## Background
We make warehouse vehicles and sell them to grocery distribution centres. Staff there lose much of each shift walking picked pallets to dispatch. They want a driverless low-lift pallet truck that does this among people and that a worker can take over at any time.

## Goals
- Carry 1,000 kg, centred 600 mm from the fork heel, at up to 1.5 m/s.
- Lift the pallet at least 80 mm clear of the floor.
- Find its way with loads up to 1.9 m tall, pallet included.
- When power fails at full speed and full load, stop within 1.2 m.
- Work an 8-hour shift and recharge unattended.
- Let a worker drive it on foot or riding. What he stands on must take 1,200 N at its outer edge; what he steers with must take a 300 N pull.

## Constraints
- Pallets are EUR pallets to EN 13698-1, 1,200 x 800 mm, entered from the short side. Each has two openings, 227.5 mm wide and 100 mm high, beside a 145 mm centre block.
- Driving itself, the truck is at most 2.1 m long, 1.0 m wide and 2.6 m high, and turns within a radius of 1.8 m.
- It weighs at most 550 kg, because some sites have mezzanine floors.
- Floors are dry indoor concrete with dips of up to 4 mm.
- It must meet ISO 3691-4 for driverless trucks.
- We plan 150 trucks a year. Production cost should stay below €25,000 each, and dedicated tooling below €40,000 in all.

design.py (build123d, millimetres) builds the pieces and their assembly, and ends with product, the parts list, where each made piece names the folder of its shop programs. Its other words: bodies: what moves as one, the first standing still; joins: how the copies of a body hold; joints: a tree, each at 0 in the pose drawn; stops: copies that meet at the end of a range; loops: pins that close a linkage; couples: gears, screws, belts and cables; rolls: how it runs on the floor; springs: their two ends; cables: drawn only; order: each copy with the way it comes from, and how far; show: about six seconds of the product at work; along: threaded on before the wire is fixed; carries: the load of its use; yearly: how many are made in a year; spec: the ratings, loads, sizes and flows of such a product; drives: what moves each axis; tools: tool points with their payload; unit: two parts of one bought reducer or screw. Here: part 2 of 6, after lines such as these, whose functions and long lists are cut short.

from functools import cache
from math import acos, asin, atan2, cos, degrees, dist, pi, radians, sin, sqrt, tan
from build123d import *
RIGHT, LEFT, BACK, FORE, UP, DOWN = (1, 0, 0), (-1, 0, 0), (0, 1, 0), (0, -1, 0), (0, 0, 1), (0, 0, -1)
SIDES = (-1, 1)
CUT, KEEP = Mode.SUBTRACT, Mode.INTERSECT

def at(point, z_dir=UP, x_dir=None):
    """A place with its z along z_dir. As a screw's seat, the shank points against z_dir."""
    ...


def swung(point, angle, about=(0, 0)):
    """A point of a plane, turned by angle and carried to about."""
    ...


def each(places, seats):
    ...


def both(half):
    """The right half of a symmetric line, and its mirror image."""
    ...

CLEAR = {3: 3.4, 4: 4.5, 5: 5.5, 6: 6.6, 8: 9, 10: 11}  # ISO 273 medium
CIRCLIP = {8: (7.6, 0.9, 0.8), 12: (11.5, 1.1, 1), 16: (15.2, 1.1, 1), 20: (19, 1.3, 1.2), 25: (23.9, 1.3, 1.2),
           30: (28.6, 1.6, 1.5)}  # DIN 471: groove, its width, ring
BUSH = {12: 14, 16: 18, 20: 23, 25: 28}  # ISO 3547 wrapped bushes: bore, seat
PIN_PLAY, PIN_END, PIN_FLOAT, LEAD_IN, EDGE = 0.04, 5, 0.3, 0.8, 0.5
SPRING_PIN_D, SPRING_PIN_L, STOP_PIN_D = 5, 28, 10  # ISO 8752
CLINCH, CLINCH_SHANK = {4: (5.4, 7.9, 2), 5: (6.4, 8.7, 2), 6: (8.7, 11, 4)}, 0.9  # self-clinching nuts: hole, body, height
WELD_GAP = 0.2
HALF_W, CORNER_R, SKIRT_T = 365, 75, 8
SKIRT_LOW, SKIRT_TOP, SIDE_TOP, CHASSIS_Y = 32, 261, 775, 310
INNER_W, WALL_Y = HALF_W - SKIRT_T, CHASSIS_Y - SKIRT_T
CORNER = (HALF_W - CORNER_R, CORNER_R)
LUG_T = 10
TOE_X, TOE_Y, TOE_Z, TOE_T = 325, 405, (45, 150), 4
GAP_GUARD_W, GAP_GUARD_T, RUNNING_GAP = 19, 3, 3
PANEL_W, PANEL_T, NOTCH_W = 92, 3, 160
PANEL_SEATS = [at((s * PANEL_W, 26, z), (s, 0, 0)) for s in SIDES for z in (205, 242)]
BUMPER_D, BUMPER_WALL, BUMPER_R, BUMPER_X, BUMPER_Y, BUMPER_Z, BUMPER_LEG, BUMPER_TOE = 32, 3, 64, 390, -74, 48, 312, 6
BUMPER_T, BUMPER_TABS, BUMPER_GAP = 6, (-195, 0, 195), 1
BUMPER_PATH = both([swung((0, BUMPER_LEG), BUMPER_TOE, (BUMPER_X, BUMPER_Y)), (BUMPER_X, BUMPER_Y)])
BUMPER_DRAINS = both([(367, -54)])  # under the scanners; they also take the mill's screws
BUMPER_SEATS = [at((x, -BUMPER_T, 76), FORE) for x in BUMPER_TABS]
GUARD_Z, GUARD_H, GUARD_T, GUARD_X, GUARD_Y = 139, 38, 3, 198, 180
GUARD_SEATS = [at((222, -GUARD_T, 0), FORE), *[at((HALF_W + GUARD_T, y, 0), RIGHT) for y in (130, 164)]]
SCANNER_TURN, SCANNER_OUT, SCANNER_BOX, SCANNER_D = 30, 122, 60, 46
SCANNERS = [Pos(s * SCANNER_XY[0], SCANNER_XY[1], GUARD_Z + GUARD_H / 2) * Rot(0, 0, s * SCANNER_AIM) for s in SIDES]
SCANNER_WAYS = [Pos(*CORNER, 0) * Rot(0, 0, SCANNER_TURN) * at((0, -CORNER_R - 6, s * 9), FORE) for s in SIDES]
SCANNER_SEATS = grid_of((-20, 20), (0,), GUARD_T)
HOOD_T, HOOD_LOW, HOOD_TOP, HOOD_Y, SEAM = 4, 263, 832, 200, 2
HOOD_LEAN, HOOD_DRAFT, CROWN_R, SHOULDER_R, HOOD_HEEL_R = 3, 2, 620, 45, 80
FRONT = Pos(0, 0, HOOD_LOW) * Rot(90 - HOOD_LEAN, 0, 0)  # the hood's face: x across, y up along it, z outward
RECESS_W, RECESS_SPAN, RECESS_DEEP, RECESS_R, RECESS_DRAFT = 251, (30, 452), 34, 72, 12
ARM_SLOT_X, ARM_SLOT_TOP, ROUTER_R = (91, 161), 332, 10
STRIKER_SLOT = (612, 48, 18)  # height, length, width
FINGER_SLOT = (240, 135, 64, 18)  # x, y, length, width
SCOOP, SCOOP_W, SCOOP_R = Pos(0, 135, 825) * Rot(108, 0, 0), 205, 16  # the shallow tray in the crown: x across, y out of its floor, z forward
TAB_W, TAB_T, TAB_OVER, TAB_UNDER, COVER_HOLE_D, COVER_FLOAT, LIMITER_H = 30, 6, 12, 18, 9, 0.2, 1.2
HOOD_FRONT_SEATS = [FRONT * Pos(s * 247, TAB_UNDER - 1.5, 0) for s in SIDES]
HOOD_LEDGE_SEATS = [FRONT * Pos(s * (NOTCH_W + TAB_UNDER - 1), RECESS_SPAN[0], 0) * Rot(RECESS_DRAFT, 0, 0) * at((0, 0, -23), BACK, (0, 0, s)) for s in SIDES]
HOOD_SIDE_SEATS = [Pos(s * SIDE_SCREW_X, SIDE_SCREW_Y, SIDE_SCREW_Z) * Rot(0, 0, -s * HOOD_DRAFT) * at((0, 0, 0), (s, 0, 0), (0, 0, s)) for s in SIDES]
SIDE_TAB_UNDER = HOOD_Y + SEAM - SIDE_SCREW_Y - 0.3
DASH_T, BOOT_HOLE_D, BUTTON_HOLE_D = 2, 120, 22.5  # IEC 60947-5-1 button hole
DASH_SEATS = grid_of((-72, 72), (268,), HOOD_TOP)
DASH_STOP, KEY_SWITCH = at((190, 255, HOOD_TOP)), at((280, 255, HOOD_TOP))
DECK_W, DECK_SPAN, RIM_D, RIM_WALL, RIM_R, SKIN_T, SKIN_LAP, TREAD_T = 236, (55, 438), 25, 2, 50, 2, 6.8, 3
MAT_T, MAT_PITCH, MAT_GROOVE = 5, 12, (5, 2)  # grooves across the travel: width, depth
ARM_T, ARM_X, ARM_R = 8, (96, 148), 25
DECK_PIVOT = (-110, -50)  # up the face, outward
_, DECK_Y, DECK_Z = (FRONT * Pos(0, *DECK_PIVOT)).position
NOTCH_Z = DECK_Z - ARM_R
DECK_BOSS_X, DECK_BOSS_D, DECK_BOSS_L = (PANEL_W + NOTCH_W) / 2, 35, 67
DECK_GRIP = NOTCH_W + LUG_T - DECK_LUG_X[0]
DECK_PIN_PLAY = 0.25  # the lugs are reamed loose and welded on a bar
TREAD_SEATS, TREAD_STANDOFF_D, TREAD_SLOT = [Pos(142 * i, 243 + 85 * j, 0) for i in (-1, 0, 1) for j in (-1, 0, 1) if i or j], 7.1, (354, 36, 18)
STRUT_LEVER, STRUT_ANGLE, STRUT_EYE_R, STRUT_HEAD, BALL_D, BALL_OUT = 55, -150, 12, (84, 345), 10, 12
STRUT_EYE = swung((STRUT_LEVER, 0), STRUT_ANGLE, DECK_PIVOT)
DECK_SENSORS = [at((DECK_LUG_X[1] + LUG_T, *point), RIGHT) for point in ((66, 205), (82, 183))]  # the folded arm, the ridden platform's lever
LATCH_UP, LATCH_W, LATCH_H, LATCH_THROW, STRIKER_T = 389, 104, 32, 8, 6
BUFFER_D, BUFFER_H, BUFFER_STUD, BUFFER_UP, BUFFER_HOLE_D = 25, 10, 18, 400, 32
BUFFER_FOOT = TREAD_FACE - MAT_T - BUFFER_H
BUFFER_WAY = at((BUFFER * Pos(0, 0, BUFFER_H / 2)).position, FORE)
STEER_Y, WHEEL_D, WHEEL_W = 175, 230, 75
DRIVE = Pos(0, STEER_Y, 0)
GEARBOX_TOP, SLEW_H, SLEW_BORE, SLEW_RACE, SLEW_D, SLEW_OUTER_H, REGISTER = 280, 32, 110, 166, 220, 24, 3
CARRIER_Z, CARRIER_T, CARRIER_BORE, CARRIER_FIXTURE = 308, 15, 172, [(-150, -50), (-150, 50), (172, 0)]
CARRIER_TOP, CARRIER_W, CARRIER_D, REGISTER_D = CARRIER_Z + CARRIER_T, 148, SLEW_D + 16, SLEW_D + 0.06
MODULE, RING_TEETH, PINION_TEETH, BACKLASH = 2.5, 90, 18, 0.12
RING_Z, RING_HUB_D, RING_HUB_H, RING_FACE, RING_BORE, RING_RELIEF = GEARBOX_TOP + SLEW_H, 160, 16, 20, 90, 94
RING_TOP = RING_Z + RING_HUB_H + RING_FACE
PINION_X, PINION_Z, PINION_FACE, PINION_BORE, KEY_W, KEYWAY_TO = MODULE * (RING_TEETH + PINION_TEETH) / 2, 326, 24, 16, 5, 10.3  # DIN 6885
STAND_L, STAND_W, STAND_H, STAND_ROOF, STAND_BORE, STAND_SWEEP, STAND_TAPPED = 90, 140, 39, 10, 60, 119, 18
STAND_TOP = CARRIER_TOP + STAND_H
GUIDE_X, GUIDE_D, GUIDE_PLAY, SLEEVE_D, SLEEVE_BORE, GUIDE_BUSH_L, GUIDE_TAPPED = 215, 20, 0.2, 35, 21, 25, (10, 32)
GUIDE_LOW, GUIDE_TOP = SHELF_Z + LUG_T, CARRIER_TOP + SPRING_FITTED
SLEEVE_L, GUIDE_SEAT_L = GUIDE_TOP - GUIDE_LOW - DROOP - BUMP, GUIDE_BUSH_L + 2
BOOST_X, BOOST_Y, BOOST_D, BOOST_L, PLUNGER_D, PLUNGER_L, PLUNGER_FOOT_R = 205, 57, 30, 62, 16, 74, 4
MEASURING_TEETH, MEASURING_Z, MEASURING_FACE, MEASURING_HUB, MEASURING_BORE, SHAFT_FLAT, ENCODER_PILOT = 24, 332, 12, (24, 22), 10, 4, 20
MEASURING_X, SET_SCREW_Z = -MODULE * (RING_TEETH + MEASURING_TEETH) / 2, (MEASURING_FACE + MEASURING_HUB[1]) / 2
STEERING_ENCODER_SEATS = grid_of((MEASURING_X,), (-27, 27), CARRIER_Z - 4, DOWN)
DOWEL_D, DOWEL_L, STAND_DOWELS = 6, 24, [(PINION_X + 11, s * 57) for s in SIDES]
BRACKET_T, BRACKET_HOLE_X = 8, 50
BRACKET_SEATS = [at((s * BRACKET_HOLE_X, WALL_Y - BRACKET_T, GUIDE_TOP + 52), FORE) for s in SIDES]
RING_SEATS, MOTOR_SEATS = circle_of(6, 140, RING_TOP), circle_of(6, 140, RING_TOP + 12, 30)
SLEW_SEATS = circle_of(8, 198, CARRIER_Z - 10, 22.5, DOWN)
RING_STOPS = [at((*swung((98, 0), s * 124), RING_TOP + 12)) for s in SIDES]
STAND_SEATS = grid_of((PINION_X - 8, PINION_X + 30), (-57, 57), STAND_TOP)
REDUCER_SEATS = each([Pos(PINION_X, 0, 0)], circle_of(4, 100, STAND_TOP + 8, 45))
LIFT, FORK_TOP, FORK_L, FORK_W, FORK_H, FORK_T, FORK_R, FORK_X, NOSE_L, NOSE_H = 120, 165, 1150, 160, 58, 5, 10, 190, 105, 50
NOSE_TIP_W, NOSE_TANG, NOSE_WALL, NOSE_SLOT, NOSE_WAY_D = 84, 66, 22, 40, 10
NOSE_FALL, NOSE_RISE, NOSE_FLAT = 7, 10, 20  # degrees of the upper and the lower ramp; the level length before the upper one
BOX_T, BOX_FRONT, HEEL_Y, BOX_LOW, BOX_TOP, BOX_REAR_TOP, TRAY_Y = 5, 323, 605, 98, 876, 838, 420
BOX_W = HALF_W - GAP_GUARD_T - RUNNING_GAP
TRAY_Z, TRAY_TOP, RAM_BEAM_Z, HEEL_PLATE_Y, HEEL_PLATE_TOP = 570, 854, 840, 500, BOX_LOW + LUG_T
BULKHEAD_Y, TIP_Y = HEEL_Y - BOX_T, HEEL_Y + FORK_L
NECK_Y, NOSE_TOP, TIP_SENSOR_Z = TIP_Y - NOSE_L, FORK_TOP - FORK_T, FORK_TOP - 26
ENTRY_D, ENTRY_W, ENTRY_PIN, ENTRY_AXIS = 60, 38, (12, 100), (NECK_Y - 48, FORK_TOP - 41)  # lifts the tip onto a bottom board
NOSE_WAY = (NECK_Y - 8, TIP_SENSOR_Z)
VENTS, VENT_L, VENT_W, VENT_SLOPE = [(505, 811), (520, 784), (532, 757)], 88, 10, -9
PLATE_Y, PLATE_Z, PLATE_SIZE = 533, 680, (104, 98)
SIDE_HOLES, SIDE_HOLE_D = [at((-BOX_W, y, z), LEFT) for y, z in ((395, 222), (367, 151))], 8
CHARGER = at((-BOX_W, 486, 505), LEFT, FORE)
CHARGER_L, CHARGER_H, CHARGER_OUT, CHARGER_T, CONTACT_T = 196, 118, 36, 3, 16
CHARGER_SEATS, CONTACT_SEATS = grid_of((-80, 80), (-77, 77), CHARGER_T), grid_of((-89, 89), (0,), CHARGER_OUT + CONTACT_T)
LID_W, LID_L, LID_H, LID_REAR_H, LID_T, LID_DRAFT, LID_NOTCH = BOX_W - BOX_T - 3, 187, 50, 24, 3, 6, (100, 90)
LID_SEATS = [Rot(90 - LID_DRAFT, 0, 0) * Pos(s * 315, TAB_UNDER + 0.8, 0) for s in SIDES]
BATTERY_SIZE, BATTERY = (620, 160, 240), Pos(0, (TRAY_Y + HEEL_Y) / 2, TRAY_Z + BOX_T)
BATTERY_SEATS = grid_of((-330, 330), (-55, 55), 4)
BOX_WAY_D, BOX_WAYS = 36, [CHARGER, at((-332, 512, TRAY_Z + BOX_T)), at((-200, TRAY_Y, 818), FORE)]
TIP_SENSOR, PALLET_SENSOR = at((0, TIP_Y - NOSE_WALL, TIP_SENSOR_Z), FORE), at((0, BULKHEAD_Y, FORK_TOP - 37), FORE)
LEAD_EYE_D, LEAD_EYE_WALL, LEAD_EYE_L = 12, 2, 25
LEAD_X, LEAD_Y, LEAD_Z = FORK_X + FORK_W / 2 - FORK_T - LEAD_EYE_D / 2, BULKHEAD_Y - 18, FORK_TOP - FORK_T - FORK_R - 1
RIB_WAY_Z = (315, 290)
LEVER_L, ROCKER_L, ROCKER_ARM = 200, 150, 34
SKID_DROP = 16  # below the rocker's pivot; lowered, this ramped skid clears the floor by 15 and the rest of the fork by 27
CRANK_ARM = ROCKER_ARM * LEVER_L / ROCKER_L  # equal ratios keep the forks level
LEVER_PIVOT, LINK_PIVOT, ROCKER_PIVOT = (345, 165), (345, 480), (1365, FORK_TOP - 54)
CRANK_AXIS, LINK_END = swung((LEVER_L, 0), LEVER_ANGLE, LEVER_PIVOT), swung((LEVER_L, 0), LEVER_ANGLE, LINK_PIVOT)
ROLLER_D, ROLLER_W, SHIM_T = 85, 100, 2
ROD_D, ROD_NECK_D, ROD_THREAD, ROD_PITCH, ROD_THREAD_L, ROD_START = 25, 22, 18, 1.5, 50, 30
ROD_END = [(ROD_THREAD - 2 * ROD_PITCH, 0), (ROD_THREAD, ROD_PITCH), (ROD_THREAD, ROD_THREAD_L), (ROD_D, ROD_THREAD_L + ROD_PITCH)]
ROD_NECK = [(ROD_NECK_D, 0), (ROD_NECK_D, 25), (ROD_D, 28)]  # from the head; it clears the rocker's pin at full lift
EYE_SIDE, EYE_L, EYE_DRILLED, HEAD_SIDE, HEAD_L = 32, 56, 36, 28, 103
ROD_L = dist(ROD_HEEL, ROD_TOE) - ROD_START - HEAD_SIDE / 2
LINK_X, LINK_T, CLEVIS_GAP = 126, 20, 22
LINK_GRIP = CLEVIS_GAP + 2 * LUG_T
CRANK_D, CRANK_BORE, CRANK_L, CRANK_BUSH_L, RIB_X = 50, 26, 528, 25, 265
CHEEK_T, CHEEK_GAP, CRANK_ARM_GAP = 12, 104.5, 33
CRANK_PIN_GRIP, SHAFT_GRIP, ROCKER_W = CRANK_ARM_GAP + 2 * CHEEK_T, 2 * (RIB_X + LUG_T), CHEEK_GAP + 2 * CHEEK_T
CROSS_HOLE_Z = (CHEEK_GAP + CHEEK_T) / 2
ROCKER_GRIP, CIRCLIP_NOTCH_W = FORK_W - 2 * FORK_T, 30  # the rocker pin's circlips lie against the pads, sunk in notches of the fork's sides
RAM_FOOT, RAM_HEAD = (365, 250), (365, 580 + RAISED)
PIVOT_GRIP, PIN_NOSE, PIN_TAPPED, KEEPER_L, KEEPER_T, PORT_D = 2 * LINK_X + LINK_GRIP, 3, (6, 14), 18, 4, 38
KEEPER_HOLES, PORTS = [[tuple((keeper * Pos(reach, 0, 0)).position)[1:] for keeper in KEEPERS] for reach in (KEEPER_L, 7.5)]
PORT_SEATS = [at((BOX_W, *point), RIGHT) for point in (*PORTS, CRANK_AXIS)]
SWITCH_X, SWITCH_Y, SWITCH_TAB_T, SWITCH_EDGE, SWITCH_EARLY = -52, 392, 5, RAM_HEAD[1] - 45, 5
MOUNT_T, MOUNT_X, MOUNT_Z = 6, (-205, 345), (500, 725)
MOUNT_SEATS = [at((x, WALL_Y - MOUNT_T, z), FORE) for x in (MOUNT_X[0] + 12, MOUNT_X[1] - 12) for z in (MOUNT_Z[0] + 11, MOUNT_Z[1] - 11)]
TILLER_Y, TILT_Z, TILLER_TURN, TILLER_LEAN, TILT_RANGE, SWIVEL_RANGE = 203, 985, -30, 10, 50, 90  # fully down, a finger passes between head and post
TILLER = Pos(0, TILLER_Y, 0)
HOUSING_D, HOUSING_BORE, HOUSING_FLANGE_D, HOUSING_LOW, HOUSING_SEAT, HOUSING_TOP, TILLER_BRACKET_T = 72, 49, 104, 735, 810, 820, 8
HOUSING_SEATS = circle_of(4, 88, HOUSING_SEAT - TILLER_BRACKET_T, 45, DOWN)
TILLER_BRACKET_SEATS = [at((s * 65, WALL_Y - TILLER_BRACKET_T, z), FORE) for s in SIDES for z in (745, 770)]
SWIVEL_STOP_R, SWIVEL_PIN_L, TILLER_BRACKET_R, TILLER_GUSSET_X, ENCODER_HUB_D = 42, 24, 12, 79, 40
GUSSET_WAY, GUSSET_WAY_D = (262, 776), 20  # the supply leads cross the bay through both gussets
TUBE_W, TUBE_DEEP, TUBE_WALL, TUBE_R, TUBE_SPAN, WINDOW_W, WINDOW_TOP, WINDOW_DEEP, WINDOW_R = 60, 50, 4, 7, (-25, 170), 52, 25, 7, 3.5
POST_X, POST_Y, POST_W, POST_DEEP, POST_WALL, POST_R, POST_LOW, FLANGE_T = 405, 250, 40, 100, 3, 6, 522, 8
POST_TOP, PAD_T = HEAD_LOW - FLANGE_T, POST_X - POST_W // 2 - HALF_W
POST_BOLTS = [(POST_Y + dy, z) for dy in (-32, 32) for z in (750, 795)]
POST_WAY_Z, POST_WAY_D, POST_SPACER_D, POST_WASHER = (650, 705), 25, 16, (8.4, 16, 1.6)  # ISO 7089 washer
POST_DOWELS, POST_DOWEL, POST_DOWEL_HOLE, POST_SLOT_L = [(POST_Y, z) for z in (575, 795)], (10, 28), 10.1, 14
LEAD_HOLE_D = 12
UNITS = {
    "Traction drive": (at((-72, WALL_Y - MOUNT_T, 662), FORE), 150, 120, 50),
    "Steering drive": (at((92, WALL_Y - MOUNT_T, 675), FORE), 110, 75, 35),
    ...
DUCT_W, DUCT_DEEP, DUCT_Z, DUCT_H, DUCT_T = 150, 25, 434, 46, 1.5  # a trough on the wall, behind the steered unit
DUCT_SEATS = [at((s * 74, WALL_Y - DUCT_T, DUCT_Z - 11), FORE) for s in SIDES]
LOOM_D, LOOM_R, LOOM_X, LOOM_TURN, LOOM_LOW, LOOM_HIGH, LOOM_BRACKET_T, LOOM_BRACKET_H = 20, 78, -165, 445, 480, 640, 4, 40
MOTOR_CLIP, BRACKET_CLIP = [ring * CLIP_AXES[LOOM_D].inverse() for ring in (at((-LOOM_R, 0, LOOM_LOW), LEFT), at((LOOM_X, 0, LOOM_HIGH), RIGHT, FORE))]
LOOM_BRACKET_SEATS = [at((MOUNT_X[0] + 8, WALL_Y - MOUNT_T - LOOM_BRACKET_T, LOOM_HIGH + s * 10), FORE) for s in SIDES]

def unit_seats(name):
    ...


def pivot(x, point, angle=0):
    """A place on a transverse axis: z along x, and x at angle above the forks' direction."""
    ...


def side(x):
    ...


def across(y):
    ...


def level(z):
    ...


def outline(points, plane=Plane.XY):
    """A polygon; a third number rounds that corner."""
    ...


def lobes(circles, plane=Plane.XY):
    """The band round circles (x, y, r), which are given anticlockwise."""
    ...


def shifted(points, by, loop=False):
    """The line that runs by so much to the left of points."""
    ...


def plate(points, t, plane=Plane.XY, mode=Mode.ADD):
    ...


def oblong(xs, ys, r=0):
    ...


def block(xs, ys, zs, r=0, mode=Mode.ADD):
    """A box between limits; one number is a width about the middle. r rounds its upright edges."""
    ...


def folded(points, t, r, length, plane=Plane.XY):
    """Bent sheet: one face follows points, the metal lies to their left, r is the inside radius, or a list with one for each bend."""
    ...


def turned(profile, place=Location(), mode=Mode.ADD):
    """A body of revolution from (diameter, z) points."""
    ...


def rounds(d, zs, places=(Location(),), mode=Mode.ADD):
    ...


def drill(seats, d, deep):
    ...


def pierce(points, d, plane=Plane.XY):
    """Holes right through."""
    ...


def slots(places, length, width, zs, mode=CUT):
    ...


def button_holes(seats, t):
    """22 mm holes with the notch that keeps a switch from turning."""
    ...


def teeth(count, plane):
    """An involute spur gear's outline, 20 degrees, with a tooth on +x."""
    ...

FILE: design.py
def make_inner_platform_lug():
    with BuildPart() as p:
        plate([(SKIRT_T, DECK_Z - 95), (DECK_Y + 26, DECK_Z - 40, 20), (DECK_Y + 26, DECK_Z + 20, 20), (42, DECK_Z + 50, 10), (42, SKIRT_TOP - 4, 5),
            (SKIRT_T, SKIRT_TOP - 4)], LUG_T)
        pierce([(DECK_Y, DECK_Z)], 20)
        pierce([tuple(seat.position)[1:] for seat in PANEL_SEATS[:2]], 5)
    return p.part


def make_outer_platform_lug():
    """Its horn carries a gas spring's upper ball, its nose the tab under the hood's ledge."""
    with BuildPart() as p:
        (y, z), r = STRUT_HEAD, STRUT_EYE_R
        root, tip = [tuple((HOOD_LEDGE_SEATS[1] * Pos(along, 0, -HOOD_T - TAB_T)).position)[1:] for along in (-40, TAB_W / 2)]
        plate([(SKIRT_T, DECK_Z - 50), (DECK_Y + 24, DECK_Z - 18, 18), (y + 18, DECK_Z + 18, 18), (y + r, z - 90, 20), (y + r, z + r, 10),
            (y - r, z + r, 10), (*root, 10), tip, (tip[0], tip[1] - 10, 3), (DECK_Y + 4, tip[1] - 20, 10),
            (DECK_Y + 4, DECK_Z + 75, 20), (SKIRT_T, DECK_Z + 50)], LUG_T)
        pierce([(DECK_Y, DECK_Z)], 20)
        pierce([STRUT_HEAD], 8)
        pierce([tuple(seat.position)[1:] for seat in DECK_SENSORS], 12)
    return p.part


def make_toe_guard():
    with BuildPart() as p:
        folded([(TOE_X + 22, TOE_Y), (TOE_X, TOE_Y), (TOE_X, CHASSIS_Y)], TOE_T, TOE_T, TOE_Z[1] - TOE_Z[0], level((TOE_Z[0] - TOE_Z[1]) / 2))
    return p.part


def make_gap_guard():
    with BuildPart() as p:
        low, edge = SKIRT_LOW + 30, CHASSIS_Y + GAP_GUARD_W
        plate([(CHASSIS_Y, low), (edge, low, 4), (edge, HOOD_TOP, 4), (CHASSIS_Y, HOOD_TOP, 4)], GAP_GUARD_T)
    return p.part


def make_post_pad():
    with BuildPart() as p:
        block((HOOD_Y + 4, 2 * POST_Y - HOOD_Y - 4), (POST_LOW + 4, POST_BOLTS[1][1] + 17), (0, PAD_T), 5)
        pierce(POST_BOLTS, 8)
        pierce(POST_DOWELS, POST_DOWEL[0])
        pierce([(POST_Y, z) for z in POST_WAY_Z], POST_WAY_D)
    return p.part


def tab(under):
    with BuildPart() as p:
        plate(both([(TAB_W / 2, -under), (TAB_W / 2, TAB_OVER, 5)]), TAB_T, level(-TAB_T))
        pierce([(0, 0)], 6)
    return p.part


def make_cover_tab():
    return tab(TAB_UNDER)


def make_side_tab():
    return tab(SIDE_TAB_UNDER)


def make_switch_tab():
    with BuildPart() as p:
        plate([(CHASSIS_Y - SWITCH_Y, -20), (11, -12, 6), (11, 12, 6), (CHASSIS_Y - SWITCH_Y, 20)], SWITCH_TAB_T)
        pierce([(0, 0)], 12)
    return p.part


def make_centre_panel():
    with BuildPart() as p:
        low = NOTCH_Z + 3
        folded(both([(-PANEL_W, 38), (-PANEL_W, 0)]), PANEL_T, PANEL_T, SKIRT_TOP - low, level(low))
        plate(oblong((22, 60), (SKIRT_LOW, DECK_Z + 28), 4), 2 * PANEL_W, side(-PANEL_W), CUT)
        pierce([(0, NOTCH_Z + 29)], 30, Plane.XZ)
        drill(PANEL_SEATS, CLEAR[5], PANEL_T)
    return p.part


def make_bumper_rail():
    with BuildPart() as p:
        with BuildLine() as path:
            FilletPolyline(*BUMPER_PATH, radius=BUMPER_R)
        with BuildSketch(Plane(path.line @ 0, x_dir=UP, z_dir=path.line % 0)):
            Circle(BUMPER_D / 2)
            Circle(BUMPER_D / 2 - BUMPER_WALL, mode=CUT)
        sweep()
        block(2 * (HALF_W + BUMPER_GAP), (0, CHASSIS_Y), 2 * BUMPER_D, mode=CUT)  # the ends run out into the skirt
        pierce(BUMPER_DRAINS, CLEAR[5])
    return p.part


def make_bumper_plate():
    with BuildPart() as p:
        low, end = BUMPER_Z - BUMPER_T / 2, 30
        corner = shifted(BUMPER_PATH, -BUMPER_D / 2 - WELD_GAP / 2)[1]
        plate(both([(*corner, BUMPER_R - BUMPER_D / 2), (corner[0] - (end - corner[1]) * tan(radians(BUMPER_TOE)), end)]), BUMPER_T, level(low))
        block(2 * (HALF_W + BUMPER_GAP), (-BUMPER_GAP, CHASSIS_Y), (0, SKIRT_TOP), CORNER_R + BUMPER_GAP, CUT)
        for x in BUMPER_TABS:
            block((x - 24, x + 24), (-20, 10), (0, SKIRT_TOP), 2, CUT)
            folded([(-20, low), (0, low), (0, low + 44)], BUMPER_T, 10, 34, side(x - 17))
        drill(BUMPER_SEATS, CLEAR[8], BUMPER_T)
    return p.part


def make_guard_band():
    with BuildPart() as p:
        folded([(HALF_W, GUARD_Y), (HALF_W, 0), (GUARD_X, 0)], GUARD_T, CORNER_R - 1, GUARD_H, level(-GUARD_H / 2))
        drill(GUARD_SEATS, CLEAR[8] + 1, GUARD_T)
        drill(SCANNER_WAYS, LEAD_HOLE_D, 20)
    return p.part


def guard_plate():
    nose = [(*swung((x, -SCANNER_OUT - 37), SCANNER_TURN, CORNER), 8) for x in (-46, 46)]
    plate([(GUARD_X, 0), (GUARD_X, -16, 4), (CORNER[0] - 20, -28, 30), *nose, (HALF_W + 26, 70, 30), (HALF_W + 16, GUARD_Y, 4), (HALF_W, GUARD_Y),
        (HALF_W, 0, CORNER_R - 1)], GUARD_T, level(-GUARD_T / 2))


def make_guard_roof():
    with BuildPart() as p:
        guard_plate()
        pierce([tuple((SCANNERS[1] * seat).position) for seat in SCANNER_SEATS], CLEAR[4])
    return p.part


def make_guard_floor():
    with BuildPart() as p:
        guard_plate()
        plate(oblong((-SCANNER_BOX / 2 - 2, SCANNER_BOX / 2 + 2), (-80, SCANNER_BOX / 2 + 2), 4), -300, Plane(SCANNERS[1]), CUT)
    return p.part


# ================================================================ covers
@cache
def hood_form(inset):
    """The hood's outer face (inset 0) or inner face, as a solid that runs on past the trim lines."""
    with BuildPart() as p:
        lean, slope = Plane(Pos(0, 0, HOOD_LOW) * Rot(-HOOD_LEAN, 0, 0)), tan(radians(HOOD_DRAFT))
        plan = shifted(both([(HALF_W - HOOD_Y * slope, 0), (HALF_W + 100 * slope, HOOD_Y + 100)]), inset, loop=True)
        plate([(*q, (CORNER_R - inset) * (q[1] < HOOD_Y)) for q in plan], 700, lean.offset(-60))
        crown = swung((0, -CROWN_R), HOOD_LEAN, (HOOD_Y, HOOD_TOP))
        rounds(2 * (CROWN_R - inset), (-500, 500), [pivot(0, crown, -90)], KEEP)
        top = p.faces().sort_by(Axis.Z)[-1]
        fillet(top.edges().sort_by(Axis.Y)[:-1], SHOULDER_R - inset)
        grow = inset / cos(radians(RECESS_DRAFT))
        mouth = oblong((-RECESS_W - grow, RECESS_W + grow), (RECESS_SPAN[0] - grow, RECESS_SPAN[1] + grow), RECESS_R + grow)
        extrude(outline([(x, -y, r) for x, y, r in mouth], Plane(FRONT * Rot(180, 0, 0))), RECESS_DEEP + inset, taper=RECESS_DRAFT, mode=CUT)
        face, floor = p.faces().filter_by(Plane(FRONT)).sort_by(Axis.Y)[:2]
        rim, foot = face.inner_wires()[0].edges(), floor.edges()
        fillet(rim, 9 - inset)
        fillet(foot, 5 + inset)
        plate(oblong((-SCOOP_W - inset, SCOOP_W + inset), (-inset, 60), SCOOP_R + inset), 200, Plane(SCOOP).offset(-40), CUT)
        fillet(p.edges(Select.NEW), 10 - inset)
    return p.part


def make_hood():
    with BuildPart() as p:
        add(hood_form(0))
        add(hood_form(HOOD_T), mode=CUT)
        plate([(-10, HOOD_LOW), (HOOD_Y, HOOD_LOW, HOOD_HEEL_R), (HOOD_Y, 900), (-10, 900)], 800, side(-400), KEEP)
        for s in SIDES:
            plate(oblong([s * x for x in ARM_SLOT_X], (SKIRT_LOW, ARM_SLOT_TOP), ROUTER_R), 100, across(90), CUT)
        slots([at((0, 0, STRIKER_SLOT[0]), BACK, UP)], *STRIKER_SLOT[1:], (0, 90))
        rounds(BUFFER_HOLE_D, (-BUFFER_H, BUFFER_H), [BUFFER_WAY], CUT)
        slots([Pos(s * FINGER_SLOT[0], FINGER_SLOT[1], 0) for s in SIDES], *FINGER_SLOT[2:], (SIDE_TOP, 900))
        rounds(BOOT_HOLE_D, (SIDE_TOP, 900), [TILLER], CUT)
        rounds(COVER_HOLE_D, (-10, 1), HOOD_FRONT_SEATS + HOOD_SIDE_SEATS + HOOD_LEDGE_SEATS, CUT)
    return p.part


def make_dash():
    with BuildPart() as p:
        folded(both([(HALF_W - 1, SIDE_TOP + 1), (HALF_W - 1, HOOD_TOP)]), DASH_T, SHOULDER_R - DASH_T, CHASSIS_Y - HOOD_Y - SEAM, across(CHASSIS_Y))
        pierce([(0, TILLER_Y)], BOOT_HOLE_D)
        drill(DASH_SEATS, CLEAR[6], DASH_T)
        button_holes([DASH_STOP, KEY_SWITCH], DASH_T)
    return p.part


@cache
def lid_form(inset):
    """The battery lid's outer or inner face, as a solid that runs on 10 below its rim."""
    with BuildPart() as p:
        below = 10
        shrink = inset / cos(radians(LID_DRAFT)) - below * tan(radians(LID_DRAFT))
        plan = shifted(both([LID_NOTCH, (LID_NOTCH[0], 0), (LID_W, 0), (LID_W, LID_L)]), shrink, loop=True)
        radii = [12 + shrink, *[22 - shrink] * 6, 12 + shrink]
        extrude(outline([(*q, r) for q, r in zip(plan, radii)], level(-below)), LID_H + 2 * below, taper=LID_DRAFT)
        crest, fall = 40, LID_H - LID_REAR_H
        arch = ((LID_L - crest) ** 2 + fall**2) / (2 * fall)
        rounds(2 * (arch - inset), (-500, 500), [pivot(0, (crest, LID_H - arch), -90)], KEEP)
        fillet(p.faces().filter_by(GeomType.CYLINDER).sort_by(SortBy.AREA)[-1].edges(), 10 - inset)
    return p.part


def make_battery_lid():
    with BuildPart() as p:
        add(lid_form(0))
        add(lid_form(LID_T), mode=CUT)
        split(bisect_by=Plane.XY)
        rounds(COVER_HOLE_D, (-10, 1), LID_SEATS, CUT)
    return p.part


# ================================================================ rider's platform
def rim_line():
    """The rim tube's centre line, from one outer arm round to the other."""
    x, low, high = DECK_W - RIM_D / 2, DECK_SPAN[0] + RIM_D / 2, DECK_SPAN[1] - RIM_D / 2
    return both([(ARM_X[1] + ARM_T, low), (x, low), (x, high)])


def make_platform_rim():
    with BuildPart() as p:
        with BuildLine() as path:
            FilletPolyline(*rim_line(), radius=RIM_R)
        with BuildSketch(Plane(path.line @ 0, x_dir=UP, z_dir=path.line % 0)):
            Circle(RIM_D / 2)
            Circle(RIM_D / 2 - RIM_WALL, mode=CUT)
        sweep()
    return p.part


def make_platform_bar():
    with BuildPart() as p:
        rounds(RIM_D, (-ARM_X[0], ARM_X[0]))
        pierce([(0, 0)], RIM_D - 2 * RIM_WALL)
    return p.part


def deck_sheet(t):
    edge = RIM_D / 2 + SKIN_LAP
    block(2 * (DECK_W - edge), (DECK_SPAN[0] + edge, DECK_SPAN[1] - edge), (0, t), RIM_R - SKIN_LAP)


def make_platform_skin():
    with BuildPart() as p:
        deck_sheet(SKIN_T)
        for s in SIDES:
            block((s * ARM_X[0], s * (ARM_X[1] + ARM_T)), (0, 100), (0, SKIN_T), 2)
        block(LATCH_W, (LATCH_UP - LATCH_H / 2, LATCH_UP + LATCH_H / 2), 10, 2, CUT)
        pierce([tuple(seat.position) for seat in TREAD_SEATS], CLEAR[4] + 0.5)
    return p.part


def make_platform_tread():
    with BuildPart() as p:
        deck_sheet(TREAD_T)
        slots([Pos(0, TREAD_SLOT[0], 0) * Rot(0, 0, 90)], *TREAD_SLOT[1:], (0, TREAD_T))
        pierce([tuple(seat.position) for seat in TREAD_SEATS], TREAD_STANDOFF_D)
    return p.part


def make_platform_mat():
    with BuildPart() as p:
        deck_sheet(MAT_T)
        slots([Pos(0, TREAD_SLOT[0], 0) * Rot(0, 0, 90)], *TREAD_SLOT[1:], (0, MAT_T))
        with Locations((0, sum(DECK_SPAN) / 2, 0)), GridLocations(0, MAT_PITCH, 1, (DECK_SPAN[1] - DECK_SPAN[0] - 2 * RIM_D) // MAT_PITCH):
            Box(2 * DECK_W, MAT_GROOVE[0], 2 * MAT_GROOVE[1], mode=CUT)
    return p.part


def platform_arm(lever):
    with BuildPart() as p:
        (v, w), end = DECK_PIVOT, DECK_SPAN[1] - 45
        plate([(v - ARM_R, w + ARM_R, ARM_R), (v - ARM_R, w - ARM_R, ARM_R), (-50, w - ARM_R, 40), (70, SKIN_T - RIM_D, 20), (end, SKIN_T - RIM_D),
            (end, -SKIN_T), (-2, -SKIN_T), (-45, w + ARM_R, 15)], ARM_T)
        if lever:  # for the gas spring
            extrude(lobes([(*DECK_PIVOT, ARM_R - 2), (*STRUT_EYE, STRUT_EYE_R)]), ARM_T, dir=UP)
            pierce([STRUT_EYE], 8)
        pierce([DECK_PIVOT], DECK_BOSS_D + WELD_GAP)
    return p.part


def make_platform_arm():
    return platform_arm(lever=False)


def make_outer_platform_arm():
    return platform_arm(lever=True)


def bushed_tube_profile(d, bore, length, seat, deep, cone=0):
    """(diameter, z) round a tube with a bush seat in each end."""
    end = [(bore, length / 2 - deep - cone), (seat, length / 2 - deep), (seat, length / 2 - EDGE), (seat + 2 * EDGE, length / 2), (d - 2 * EDGE, length / 2),
        (d, length / 2 - EDGE)]
    return end + [(across_it, -z) for across_it, z in reversed(end)]


def make_platform_boss():
    with BuildPart() as p:
        turned(oblong((BUSH[20], DECK_BOSS_D), (-DECK_BOSS_L / 2, DECK_BOSS_L / 2)))
        chamfer(p.edges().filter_by(GeomType.CIRCLE), EDGE)
    return p.part


def make_striker():
    with BuildPart() as p:
        top = HOUSING_SEAT - TILLER_BRACKET_T
        seat = BUFFER_FOOT - TAB_T  # the step that carries the buffer's tab
        root, step, foot, *hook = [tuple((FRONT * Pos(0, LATCH_UP + v, w)).position)[1:]
            for v, w in ((-5, -72), (-5, seat), (-36, seat), (-36, -13), (-29, -13), (-29, -11), (-38, -4), (-44, -4))]
        plate([(150, top), (112, top), (*root, 8), step, (*foot, 4), *hook, (110, hook[-1][1] - 2, 20)], STRIKER_T)
    return p.part


# ================================================================ fork frame
def make_battery_box():
    with BuildPart() as p:
        folded(both([(BOX_W, BOX_FRONT), (BOX_W, HEEL_Y)]), BOX_T, BOX_T, BOX_TOP - BOX_LOW, level(BOX_LOW))
        bend = HEEL_Y - 2 * BOX_T
        plate([(BOX_FRONT, BOX_LOW + 22, 6), (410, BOX_LOW + 22, 20), (450, BOX_LOW, 20), (HEEL_Y, BOX_LOW), (HEEL_Y, BOX_REAR_TOP),
            (bend, BOX_REAR_TOP), (475, BOX_TOP, 450), (BOX_FRONT, BOX_TOP, 12)], 2 * HALF_W, side(-HALF_W), KEEP)
        slots([pivot(0, vent, VENT_SLOPE) for vent in VENTS], VENT_L, VENT_W, (-HALF_W, HALF_W))
        for s in SIDES:  # ways for the push rods and the tip sensors' leads
            plate(oblong((s * FORK_X - 50, s * FORK_X + 50), (0, FORK_TOP - FORK_T), 6), BOX_T, across(HEEL_Y), CUT)
        drill(each([CHARGER], CHARGER_SEATS), 5, 10)
        drill(BOX_WAYS, BOX_WAY_D, BOX_T)
        drill([PALLET_SENSOR], 18, 10)
        drill(PORT_SEATS, PORT_D, BOX_T)
        drill(SIDE_HOLES, SIDE_HOLE_D, BOX_T)
    return p.part


def make_battery_tray():
    with BuildPart() as p:
        inner = BOX_W - BOX_T
        folded([(TRAY_Y, TRAY_TOP), (TRAY_Y, TRAY_Z), (BULKHEAD_Y, TRAY_Z)], BOX_T, BOX_T, 2 * inner, side(-inner))
        block(2 * inner, (0, BULKHEAD_Y), (0, BOX_TOP), 8, KEEP)
        drill(each([BATTERY], BATTERY_SEATS), 6, 12)
        drill(BOX_WAYS, BOX_WAY_D, BOX_T)
    return p.part


def make_data_plate():
    with BuildPart() as p:
        block(*PLATE_SIZE, (0, 1), 8)
    return p.part


def make_contact_bracket():
    with BuildPart() as p:
        half = CHARGER_H / 2 - CHARGER_T
        folded(both([(-half - 32, 0), (-half, 0), (-half, CHARGER_OUT - CHARGER_T)]), CHARGER_T, CHARGER_T, CHARGER_L, side(-CHARGER_L / 2))
        drill(CHARGER_SEATS, CLEAR[5] + 0.5, CHARGER_T)
        drill(CONTACT_SEATS, CLINCH[5][0], CONTACT_T + CHARGER_T)
        block(120, 70, 100, 10, CUT)
    return p.part


def make_fork():
    with BuildPart() as p:
        (y, z), low, knee = ROCKER_PIVOT, FORK_TOP - FORK_H, (NECK_Y + NOSE_FLAT, NOSE_TOP)
        skid, tongue_w = z - SKID_DROP, FORK_W / 2 - FORK_R - FORK_T
        folded(both([(FORK_W / 2, skid), (FORK_W / 2, FORK_TOP)]), FORK_T, FORK_R, NECK_Y - HEEL_Y, across(NECK_Y))
        plate([(HEEL_Y, low), (y - 130, low, 60), (y - 50, skid, 30), (y + 50, skid, 30), (y + 130, low, 60), (NECK_Y - 30, low, 60),
            (NECK_Y, NOSE_TOP - NOSE_H), (NECK_Y, FORK_TOP), (HEEL_Y, FORK_TOP)], FORK_W, side(-FORK_W / 2), KEEP)
        with BuildPart():  # the tongue over the nose
            folded([(NECK_Y, NOSE_TOP), knee, swung((NOSE_L - NOSE_FLAT - 6, 0), -NOSE_FALL, knee)], FORK_T, FORK_R, 2 * tongue_w, side(-tongue_w))
            ramp, end = Plane(Pos(0, *knee) * Rot(-NOSE_FALL, 0, 0)), NOSE_L - NOSE_FLAT - 6
            for s in SIDES:
                plate([(s * tongue_w, 14), (s * tongue_w, end), (s * (NOSE_TIP_W / 2 - 10), end)], FORK_T, ramp, CUT)
        block(ROLLER_W + 6, (y + ROCKER_L - 35, y + ROCKER_L + 35), (0, FORK_TOP), 8, CUT)
        slots([pivot(0, (y, skid), 90)], 2 * SKID_DROP + CIRCLIP_NOTCH_W, CIRCLIP_NOTCH_W, (-FORK_W / 2, FORK_W / 2))
        pierce([ENTRY_AXIS], ENTRY_PIN[0] + 2, Plane.YZ)
    return p.part


def nose_blank():
    tang = FORK_W / 2 - FORK_R - FORK_T
    with BuildPart() as p:
        half = [(NOSE_SLOT / 2, TIP_Y - NOSE_WALL, 5), (NOSE_SLOT / 2, NECK_Y - NOSE_TANG, 4), (tang, NECK_Y - NOSE_TANG, 4), (tang, NECK_Y),
                (FORK_W / 2, NECK_Y), (FORK_W / 2, NECK_Y + 10, 20), (NOSE_TIP_W / 2, TIP_Y, 20)]
        plate(both(half), NOSE_H, level(NOSE_TOP - NOSE_H))
    return p.part


def make_fork_nose():
    """A solid wedge, tapered in plan and from above and below; the tip sensor and the entry roller lie in its slot."""
    with BuildPart() as p:
        add(nose_blank())
        for start, slope in (((NECK_Y + NOSE_FLAT, NOSE_TOP), -NOSE_FALL), ((NECK_Y, NOSE_TOP - NOSE_H), NOSE_RISE)):
            end = swung((2 * NOSE_L, 0), slope, start)
            plate([start, end, (end[0], start[1])], FORK_W, side(-FORK_W / 2), CUT)
        drill([TIP_SENSOR], 12, NOSE_WALL)
        pierce([NOSE_WAY], NOSE_WAY_D, Plane.YZ)
        pierce([ENTRY_AXIS], ENTRY_PIN[0], Plane.YZ)
    return p.part


def make_fork_pad():
    """Carries the rocker's bush, and stiffens the channel's side from there to the heel."""
    with BuildPart() as p:
        heel, low, top = HEEL_Y - ROCKER_PIVOT[0], FORK_TOP - FORK_H - ROCKER_PIVOT[1], 31
        plate([(heel, low), (-130, low, 60), (-50, -SKID_DROP, 30), (45, -SKID_DROP, 8), (45, top, 8), (heel, top)], LUG_T)
        pierce([(0, 0)], BUSH[20])
    return p.part


def make_lead_eye():
    with BuildPart() as p:
        Cylinder(LEAD_EYE_D / 2, LEAD_EYE_L)
        pierce([(0, 0)], LEAD_EYE_D - 2 * LEAD_EYE_WALL)
    return p.part


def make_heel_plate():
    """Ties the ribs' feet to each other and to the box's sides, and takes the thrust of the forks' lower edges."""
    with BuildPart() as p:
        block(2 * (BOX_W - BOX_T), (HEEL_PLATE_Y, BULKHEAD_Y), (BOX_LOW, HEEL_PLATE_TOP), 8)
    return p.part


def make_ram_beam():
    """Carries the push of the ram yokes' heads out to the box's sides."""
    with BuildPart() as p:
        block(2 * (BOX_W - BOX_T), (RAM_HEAD[0], TRAY_Y), (RAM_BEAM_Z, RAM_BEAM_Z + LUG_T))
    return p.part


def make_outer_rib():
    with BuildPart() as p:
        y, z = CRANK_AXIS
        block((y - 40, BULKHEAD_Y), (HEEL_PLATE_TOP, TRAY_Z), (0, LUG_T))
        pierce([PORTS[1]], PORT_D)  # the way of reamer and shaft to the upper links
        pierce([CRANK_AXIS], 25)
    return p.part


def make_inner_rib():
    with BuildPart() as p:
        y, z = CRANK_AXIS
        plate([(BULKHEAD_Y, HEEL_PLATE_TOP), (BULKHEAD_Y, TRAY_Z), (y - 60, TRAY_Z), (y - 10, z + 70, 20), (y + 32, z + 35, 20),
            (y + 32, HEEL_PLATE_TOP)], LUG_T)
        pierce([LINK_END], 20)
        pierce([(LEAD_Y, height) for height in RIB_WAY_Z], LEAD_HOLE_D)
    return p.part


def make_ram_yoke():
    with BuildPart() as p:
        y, z = RAM_HEAD
        plate([(TRAY_Y, RAM_BEAM_Z), (y + 8, RAM_BEAM_Z), (y - 26, z + 20, 25), (y - 26, z - 25, 25), (y + 10, SWITCH_EDGE, 10),
            (y + 48, SWITCH_EDGE, 6), (y + 48, TRAY_Z - 45, 15), (BULKHEAD_Y, TRAY_Z - 45), (BULKHEAD_Y, TRAY_Z), (TRAY_Y, TRAY_Z, 4)], LUG_T)
        pierce([RAM_HEAD], 20)
        pierce([KEEPER_HOLES[2]], 6)
    return p.part


# ================================================================ lift linkage
def make_crank_tube():
    with BuildPart() as p:
        turned(bushed_tube_profile(CRANK_D, CRANK_BORE, CRANK_L, BUSH[25], CRANK_BUSH_L))
    return p.part


def make_crank_lever():
    with BuildPart() as p:
        extrude(lobes([(0, 0, 27), (LEVER_L, 0, 36)]), LINK_T / 2, both=True)
        pierce([(0, 0)], BUSH[20])
        pierce([(LEVER_L, 0)], CRANK_D + WELD_GAP)
    return p.part


def make_crank_arm():
    with BuildPart() as p:
        extrude(lobes([(0, 0, 37), (0, -CRANK_ARM, 19)]), CHEEK_T / 2, both=True)
        pierce([(0, 0)], CRANK_D + WELD_GAP)
        pierce([(0, -CRANK_ARM)], 16)
    return p.part


def make_upper_link():
    with BuildPart() as p:
        extrude(lobes([(0, 0, 27), (LEVER_L, 0, 27)]), LINK_T / 2, both=True)
        pierce([(0, 0), (LEVER_L, 0)], BUSH[20])
    return p.part

def make_rod_eye():
    with BuildPart() as p:
        block((-EYE_SIDE / 2, EYE_L), EYE_SIDE, EYE_SIDE)
        pierce([(0, 0)], BUSH[16])
        drill([at((EYE_L, 0, 0), RIGHT)], ROD_THREAD, EYE_DRILLED)
    return p.part


def make_push_rod():
    with BuildPart() as p:
        turned([(0, 0), *ROD_END, *[(d, ROD_L - back) for d, back in reversed(ROD_NECK)], (0, ROD_L)])
    return p.part


def make_rod_head():
    with BuildPart() as p:
        Box(HEAD_SIDE, HEAD_SIDE, HEAD_L)
        pierce([(0, 0)], BUSH[16])
    return p.part


def make_rocker_cheek():
    with BuildPart() as p:
        extrude(lobes([(0, 0, SKID_DROP), (ROCKER_L, 0, 20), (0, ROCKER_ARM, HEAD_SIDE / 2)]), CHEEK_T / 2, both=True)
        pierce([(0, 0), (ROCKER_L, 0)], 20)
        pierce([(0, ROCKER_ARM)], 16)
        pierce([(ROCKER_L, 0)], SPRING_PIN_D, Plane.XZ)
        crown = ROCKER_ARM + HEAD_SIDE / 2
        drill([at((0, crown, 0), BACK)], SPRING_PIN_D, crown)  # it runs out in the pivot's bore, so the strap under the pivot stays whole
    return p.part


def make_rocker_bridge():
    with BuildPart() as p:
        Box(45, CHEEK_T, CHEEK_GAP)
    return p.part


def pin_profile(d, length, grip=None, play=PIN_PLAY):
    """(diameter, z) along the upper half of a pin; with a grip, it has a circlip groove beyond it."""
    ground, end = d - play, length / 2
    groove = []
    if grip:
        root, width, _ = CIRCLIP[d]
        start = grip / 2 + PIN_FLOAT
        groove = [(ground, start), (root, start), (root, start + width), (ground, start + width)]
    return [*groove, (ground, end - LEAD_IN), (ground - 2 * LEAD_IN, end), (0, end)]


def pin(d, grip=None, length=None, play=PIN_PLAY):
    """A ground pin, held by two circlips over its grip or else by a spring pin."""
    with BuildPart() as p:
        half = pin_profile(d, length or grip + 2 * PIN_END, grip, play)
        turned(half + [(across_it, -z) for across_it, z in reversed(half)])
        if not grip:
            pierce([(0, CROSS_HOLE_Z)], SPRING_PIN_D, Plane.XZ)
    return p.part


def kept_pin(grip):
    """A ground 20 pin below z = 0, tapped for its keeper; its nose draws the bores into line."""
    with BuildPart() as p:
        d, end = 20 - PIN_PLAY, -grip - PIN_END
        turned([(0, 0), (d - 2 * LEAD_IN, 0), (d, -LEAD_IN), (d, end + PIN_NOSE), (d - 2 * PIN_NOSE, end), (0, end)])
        drill([Location()], *PIN_TAPPED)
    return p.part


def make_pivot_shaft():
    return kept_pin(PIVOT_GRIP)


def make_ram_pin():
    return kept_pin(LINK_GRIP)


def make_pin_keeper():
    with BuildPart() as p:
        extrude(lobes([(0, 0, 10), (KEEPER_L, 0, 7.5)]), KEEPER_T, dir=UP)
        pierce([(0, 0), (KEEPER_L, 0)], CLEAR[6])
    return p.part


def make_link_pin():
    return pin(20, LINK_GRIP)


def make_crank_shaft():
    return pin(25, SHAFT_GRIP)


def make_crank_pin():
    return pin(16, CRANK_PIN_GRIP)


def make_platform_pin():
    return pin(20, DECK_GRIP, play=DECK_PIN_PLAY)


def make_tilt_pin():
    return pin(12, TUBE_W)


def make_gas_spring_pin():
    return pin(8, TUBE_W)


def make_rocker_pin():
    return pin(20, ROCKER_GRIP)


def make_rod_pin():
    return pin(16, length=ROCKER_W - 0.5)


def make_roller_axle():
    return pin(20, length=ROCKER_W - 0.5)


# ================================================================ drive carrier and steering
def make_drive_carrier():
    with BuildPart() as p:
        plate(both([(PINION_X + 50, -CARRIER_W / 2, 20), (GUIDE_X + 36, -30, 20), (GUIDE_X + 36, 30, 20), (BOOST_X + 20, CARRIER_W / 2, 20)]),
            CARRIER_T, level(CARRIER_Z))
        rounds(CARRIER_D, (CARRIER_Z, CARRIER_TOP))
        pierce([(0, 0)], CARRIER_BORE)
        rounds(REGISTER_D, (CARRIER_Z, CARRIER_Z + REGISTER), mode=CUT)
        pierce([(s * GUIDE_X, 0) for s in SIDES], SLEEVE_D + WELD_GAP)
        pierce([(PINION_X, 0)], 28)
        pierce(CARRIER_FIXTURE, CLEAR[5])
        drill(SLEW_SEATS + STAND_SEATS, 8, 60)
        pierce(STAND_DOWELS, DOWEL_D)
        pierce([(MEASURING_X, 0)], ENCODER_PILOT)
        drill(STEERING_ENCODER_SEATS, 4, 30)
    return p.part


def make_gear_guard():
    """Stands between the hood's arm slots and the teeth of ring gear and encoder gear; the stand covers the pinion."""
    with BuildPart() as p:
        apex, end = -CARRIER_D / sqrt(2), PINION_X - STAND_L / 2
        folded([(end, apex + end), (0, apex), (apex + CARRIER_W / 2, -CARRIER_W / 2), (GUARD_T - NOTCH_W, -CARRIER_W / 2)], GUARD_T,
            [CARRIER_D / 2, GUARD_T], STAND_TOP - CARRIER_Z - REGISTER, level(CARRIER_Z + REGISTER))
    return p.part


def make_guide_sleeve():
    with BuildPart() as p:
        turned(bushed_tube_profile(SLEEVE_D, SLEEVE_BORE, SLEEVE_L, BUSH[20], GUIDE_SEAT_L, cone=EDGE))
    return p.part


def make_guide_rod():
    with BuildPart() as p:
        length = GUIDE_TOP - GUIDE_LOW
        half = pin_profile(GUIDE_D, length, play=GUIDE_PLAY)
        turned(half + [(d, -z) for d, z in reversed(half)])
        drill([at((0, 0, s * length / 2), (0, 0, s)) for s in SIDES], *GUIDE_TAPPED)
    return p.part


def make_spring_bracket():
    with BuildPart() as p:
        folded([(STEER_Y - 35, GUIDE_TOP), (WALL_Y, GUIDE_TOP), (WALL_Y, GUIDE_TOP + 72)], BRACKET_T, 10, 164, side(-82))
        pierce([(s * BRACKET_HOLE_X, STEER_Y) for s in SIDES], CLEAR[10])
        pierce([(s * (GUIDE_X + BRACKET_HOLE_X - BOOST_X), STEER_Y + BOOST_Y) for s in SIDES], CLEAR[8] + 1)
        drill(BRACKET_SEATS, CLEAR[8] + 1, BRACKET_T)
    return p.part


def make_ring_gear():
    with BuildPart() as p:
        extrude(teeth(RING_TEETH, level(RING_TOP - RING_FACE)), RING_FACE, dir=UP)
        spigot = SLEW_BORE - PIN_PLAY
        turned([(0, RING_Z - REGISTER), (spigot - 2 * EDGE, RING_Z - REGISTER), (spigot, RING_Z - REGISTER + EDGE), (spigot, RING_Z),
            (RING_HUB_D, RING_Z), (RING_HUB_D, RING_Z + RING_HUB_H), (0, RING_Z + RING_HUB_H)])
        turned([(0, 0), (RING_RELIEF, 0), (RING_RELIEF, RING_Z + RING_HUB_H), (RING_BORE, RING_Z + RING_HUB_H), (RING_BORE, RING_TOP - EDGE),
            (RING_BORE + 2 * EDGE, RING_TOP), (0, RING_TOP)], mode=CUT)
        drill(RING_SEATS, CLEAR[8], 50)
        drill(MOTOR_SEATS, 8, 12 + 20)
        drill(RING_STOPS, STOP_PIN_D, 40)
    return p.part


def make_steering_pinion():
    with BuildPart() as p:
        extrude(teeth(PINION_TEETH, Plane.XY), PINION_FACE, dir=UP)
        pierce([(0, 0)], PINION_BORE)
        block((0, KEYWAY_TO), KEY_W, (0, PINION_FACE), mode=CUT)
    return p.part


def make_encoder_gear():
    with BuildPart() as p:
        extrude(teeth(MEASURING_TEETH, Plane.XY), MEASURING_FACE, dir=UP)
        rounds(MEASURING_HUB[0], (0, MEASURING_HUB[1]))
        pierce([(0, 0)], MEASURING_BORE)
        drill([at((-MEASURING_HUB[0] / 2, 0, SET_SCREW_Z), LEFT)], 4, MEASURING_HUB[0] / 2)
    return p.part


def make_steering_stand():
    with BuildPart() as p:
        block((PINION_X - STAND_L / 2, PINION_X + STAND_L / 2), STAND_W, (CARRIER_TOP, STAND_TOP))
        rounds(2 * STAND_SWEEP, (CARRIER_TOP, STAND_TOP - STAND_ROOF), mode=CUT)
        pierce([(PINION_X, 0)], STAND_BORE)
        drill(STAND_SEATS, CLEAR[8], STAND_H)
        pierce(STAND_DOWELS, DOWEL_D)
        drill(REDUCER_SEATS, 6, 8 + STAND_TAPPED)
    return p.part


def make_electrical_plate():
    with BuildPart() as p:
        plate(oblong(MOUNT_X, MOUNT_Z, 6), MOUNT_T, across(WALL_Y))
        drill(MOUNT_SEATS, CLEAR[6], MOUNT_T)
        drill([seat for name, unit in UNITS.items() for seat in each(unit[:1], unit_seats(name))], 4, 10)
        drill(LOOM_BRACKET_SEATS, 6, LOOM_BRACKET_T + MOUNT_T)
    return p.part


def make_loom_bracket():
    """Holds the fixed end of the steered unit's loop; the power pack's leads are tied to its slots."""
    with BuildPart() as p:
        x, face = BRACKET_CLIP.position.X, WALL_Y - MOUNT_T
        folded([(x, STEER_Y - LOOM_D / 2), (x, face), (MOUNT_X[0], face)], LOOM_BRACKET_T, LOOM_BRACKET_T, LOOM_BRACKET_H, level(LOOM_HIGH - LOOM_BRACKET_H / 2))
        fillet(p.edges().filter_by(Axis.X).group_by(Axis.Y)[0], 8)
        drill([DRIVE * BRACKET_CLIP], 6, LOOM_BRACKET_T)
        drill(LOOM_BRACKET_SEATS, CLEAR[6], LOOM_BRACKET_T)
        slots([pivot(x, (STEER_Y + 55, LOOM_HIGH + s * 11)) for s in SIDES], 10, 5, (-LOOM_BRACKET_T, 0))
    return p.part


def make_cable_duct():
    """The leads that cross the bay lie in it, tied to its slots."""
    with BuildPart() as p:
        front = WALL_Y - DUCT_DEEP
        folded([(WALL_Y, DUCT_Z - 20), (WALL_Y, DUCT_Z + DUCT_T), (front + DUCT_T, DUCT_Z + DUCT_T), (front + DUCT_T, DUCT_Z + DUCT_H)], DUCT_T, DUCT_T,
            2 * DUCT_W, side(-DUCT_W))
        fillet(p.edges().filter_by(Axis.Y).group_by(Axis.Z)[-1], 8)
        drill(DUCT_SEATS, CLEAR[6], DUCT_T)
        slots([at((x, front, DUCT_Z + z), FORE) for x in range(15 - DUCT_W, DUCT_W, 90) for z in (10, DUCT_H - 7)], 8, 3, (-DUCT_T, 0))
    return p.part


# ================================================================ tiller
def make_tiller_bracket():
    with BuildPart() as p:
        folded([(WALL_Y, MOUNT_Z[1] + 5), (WALL_Y, HOUSING_SEAT), (108, HOUSING_SEAT)], TILLER_BRACKET_T, TILLER_BRACKET_R, 180, side(-90))
        pierce([(0, TILLER_Y)], HOUSING_D + 0.5)
        drill(each([TILLER], HOUSING_SEATS), CLEAR[6], TILLER_BRACKET_T)
        drill(TILLER_BRACKET_SEATS, CLEAR[8], TILLER_BRACKET_T)
        drill(DASH_SEATS, 6, 40)
    return p.part


def make_tiller_gusset():
    with BuildPart() as p:
        back, top, low, front = WALL_Y - TILLER_BRACKET_T, HOUSING_SEAT - TILLER_BRACKET_T, MOUNT_Z[1] + 12, TILLER_Y - HOUSING_FLANGE_D / 2
        plate([(back, low), (back, top - TILLER_BRACKET_R), (back - TILLER_BRACKET_R, top), (front, top), (front, top - 10), (back - 15, low)], TILLER_BRACKET_T)
        pierce([GUSSET_WAY], GUSSET_WAY_D)
    return p.part
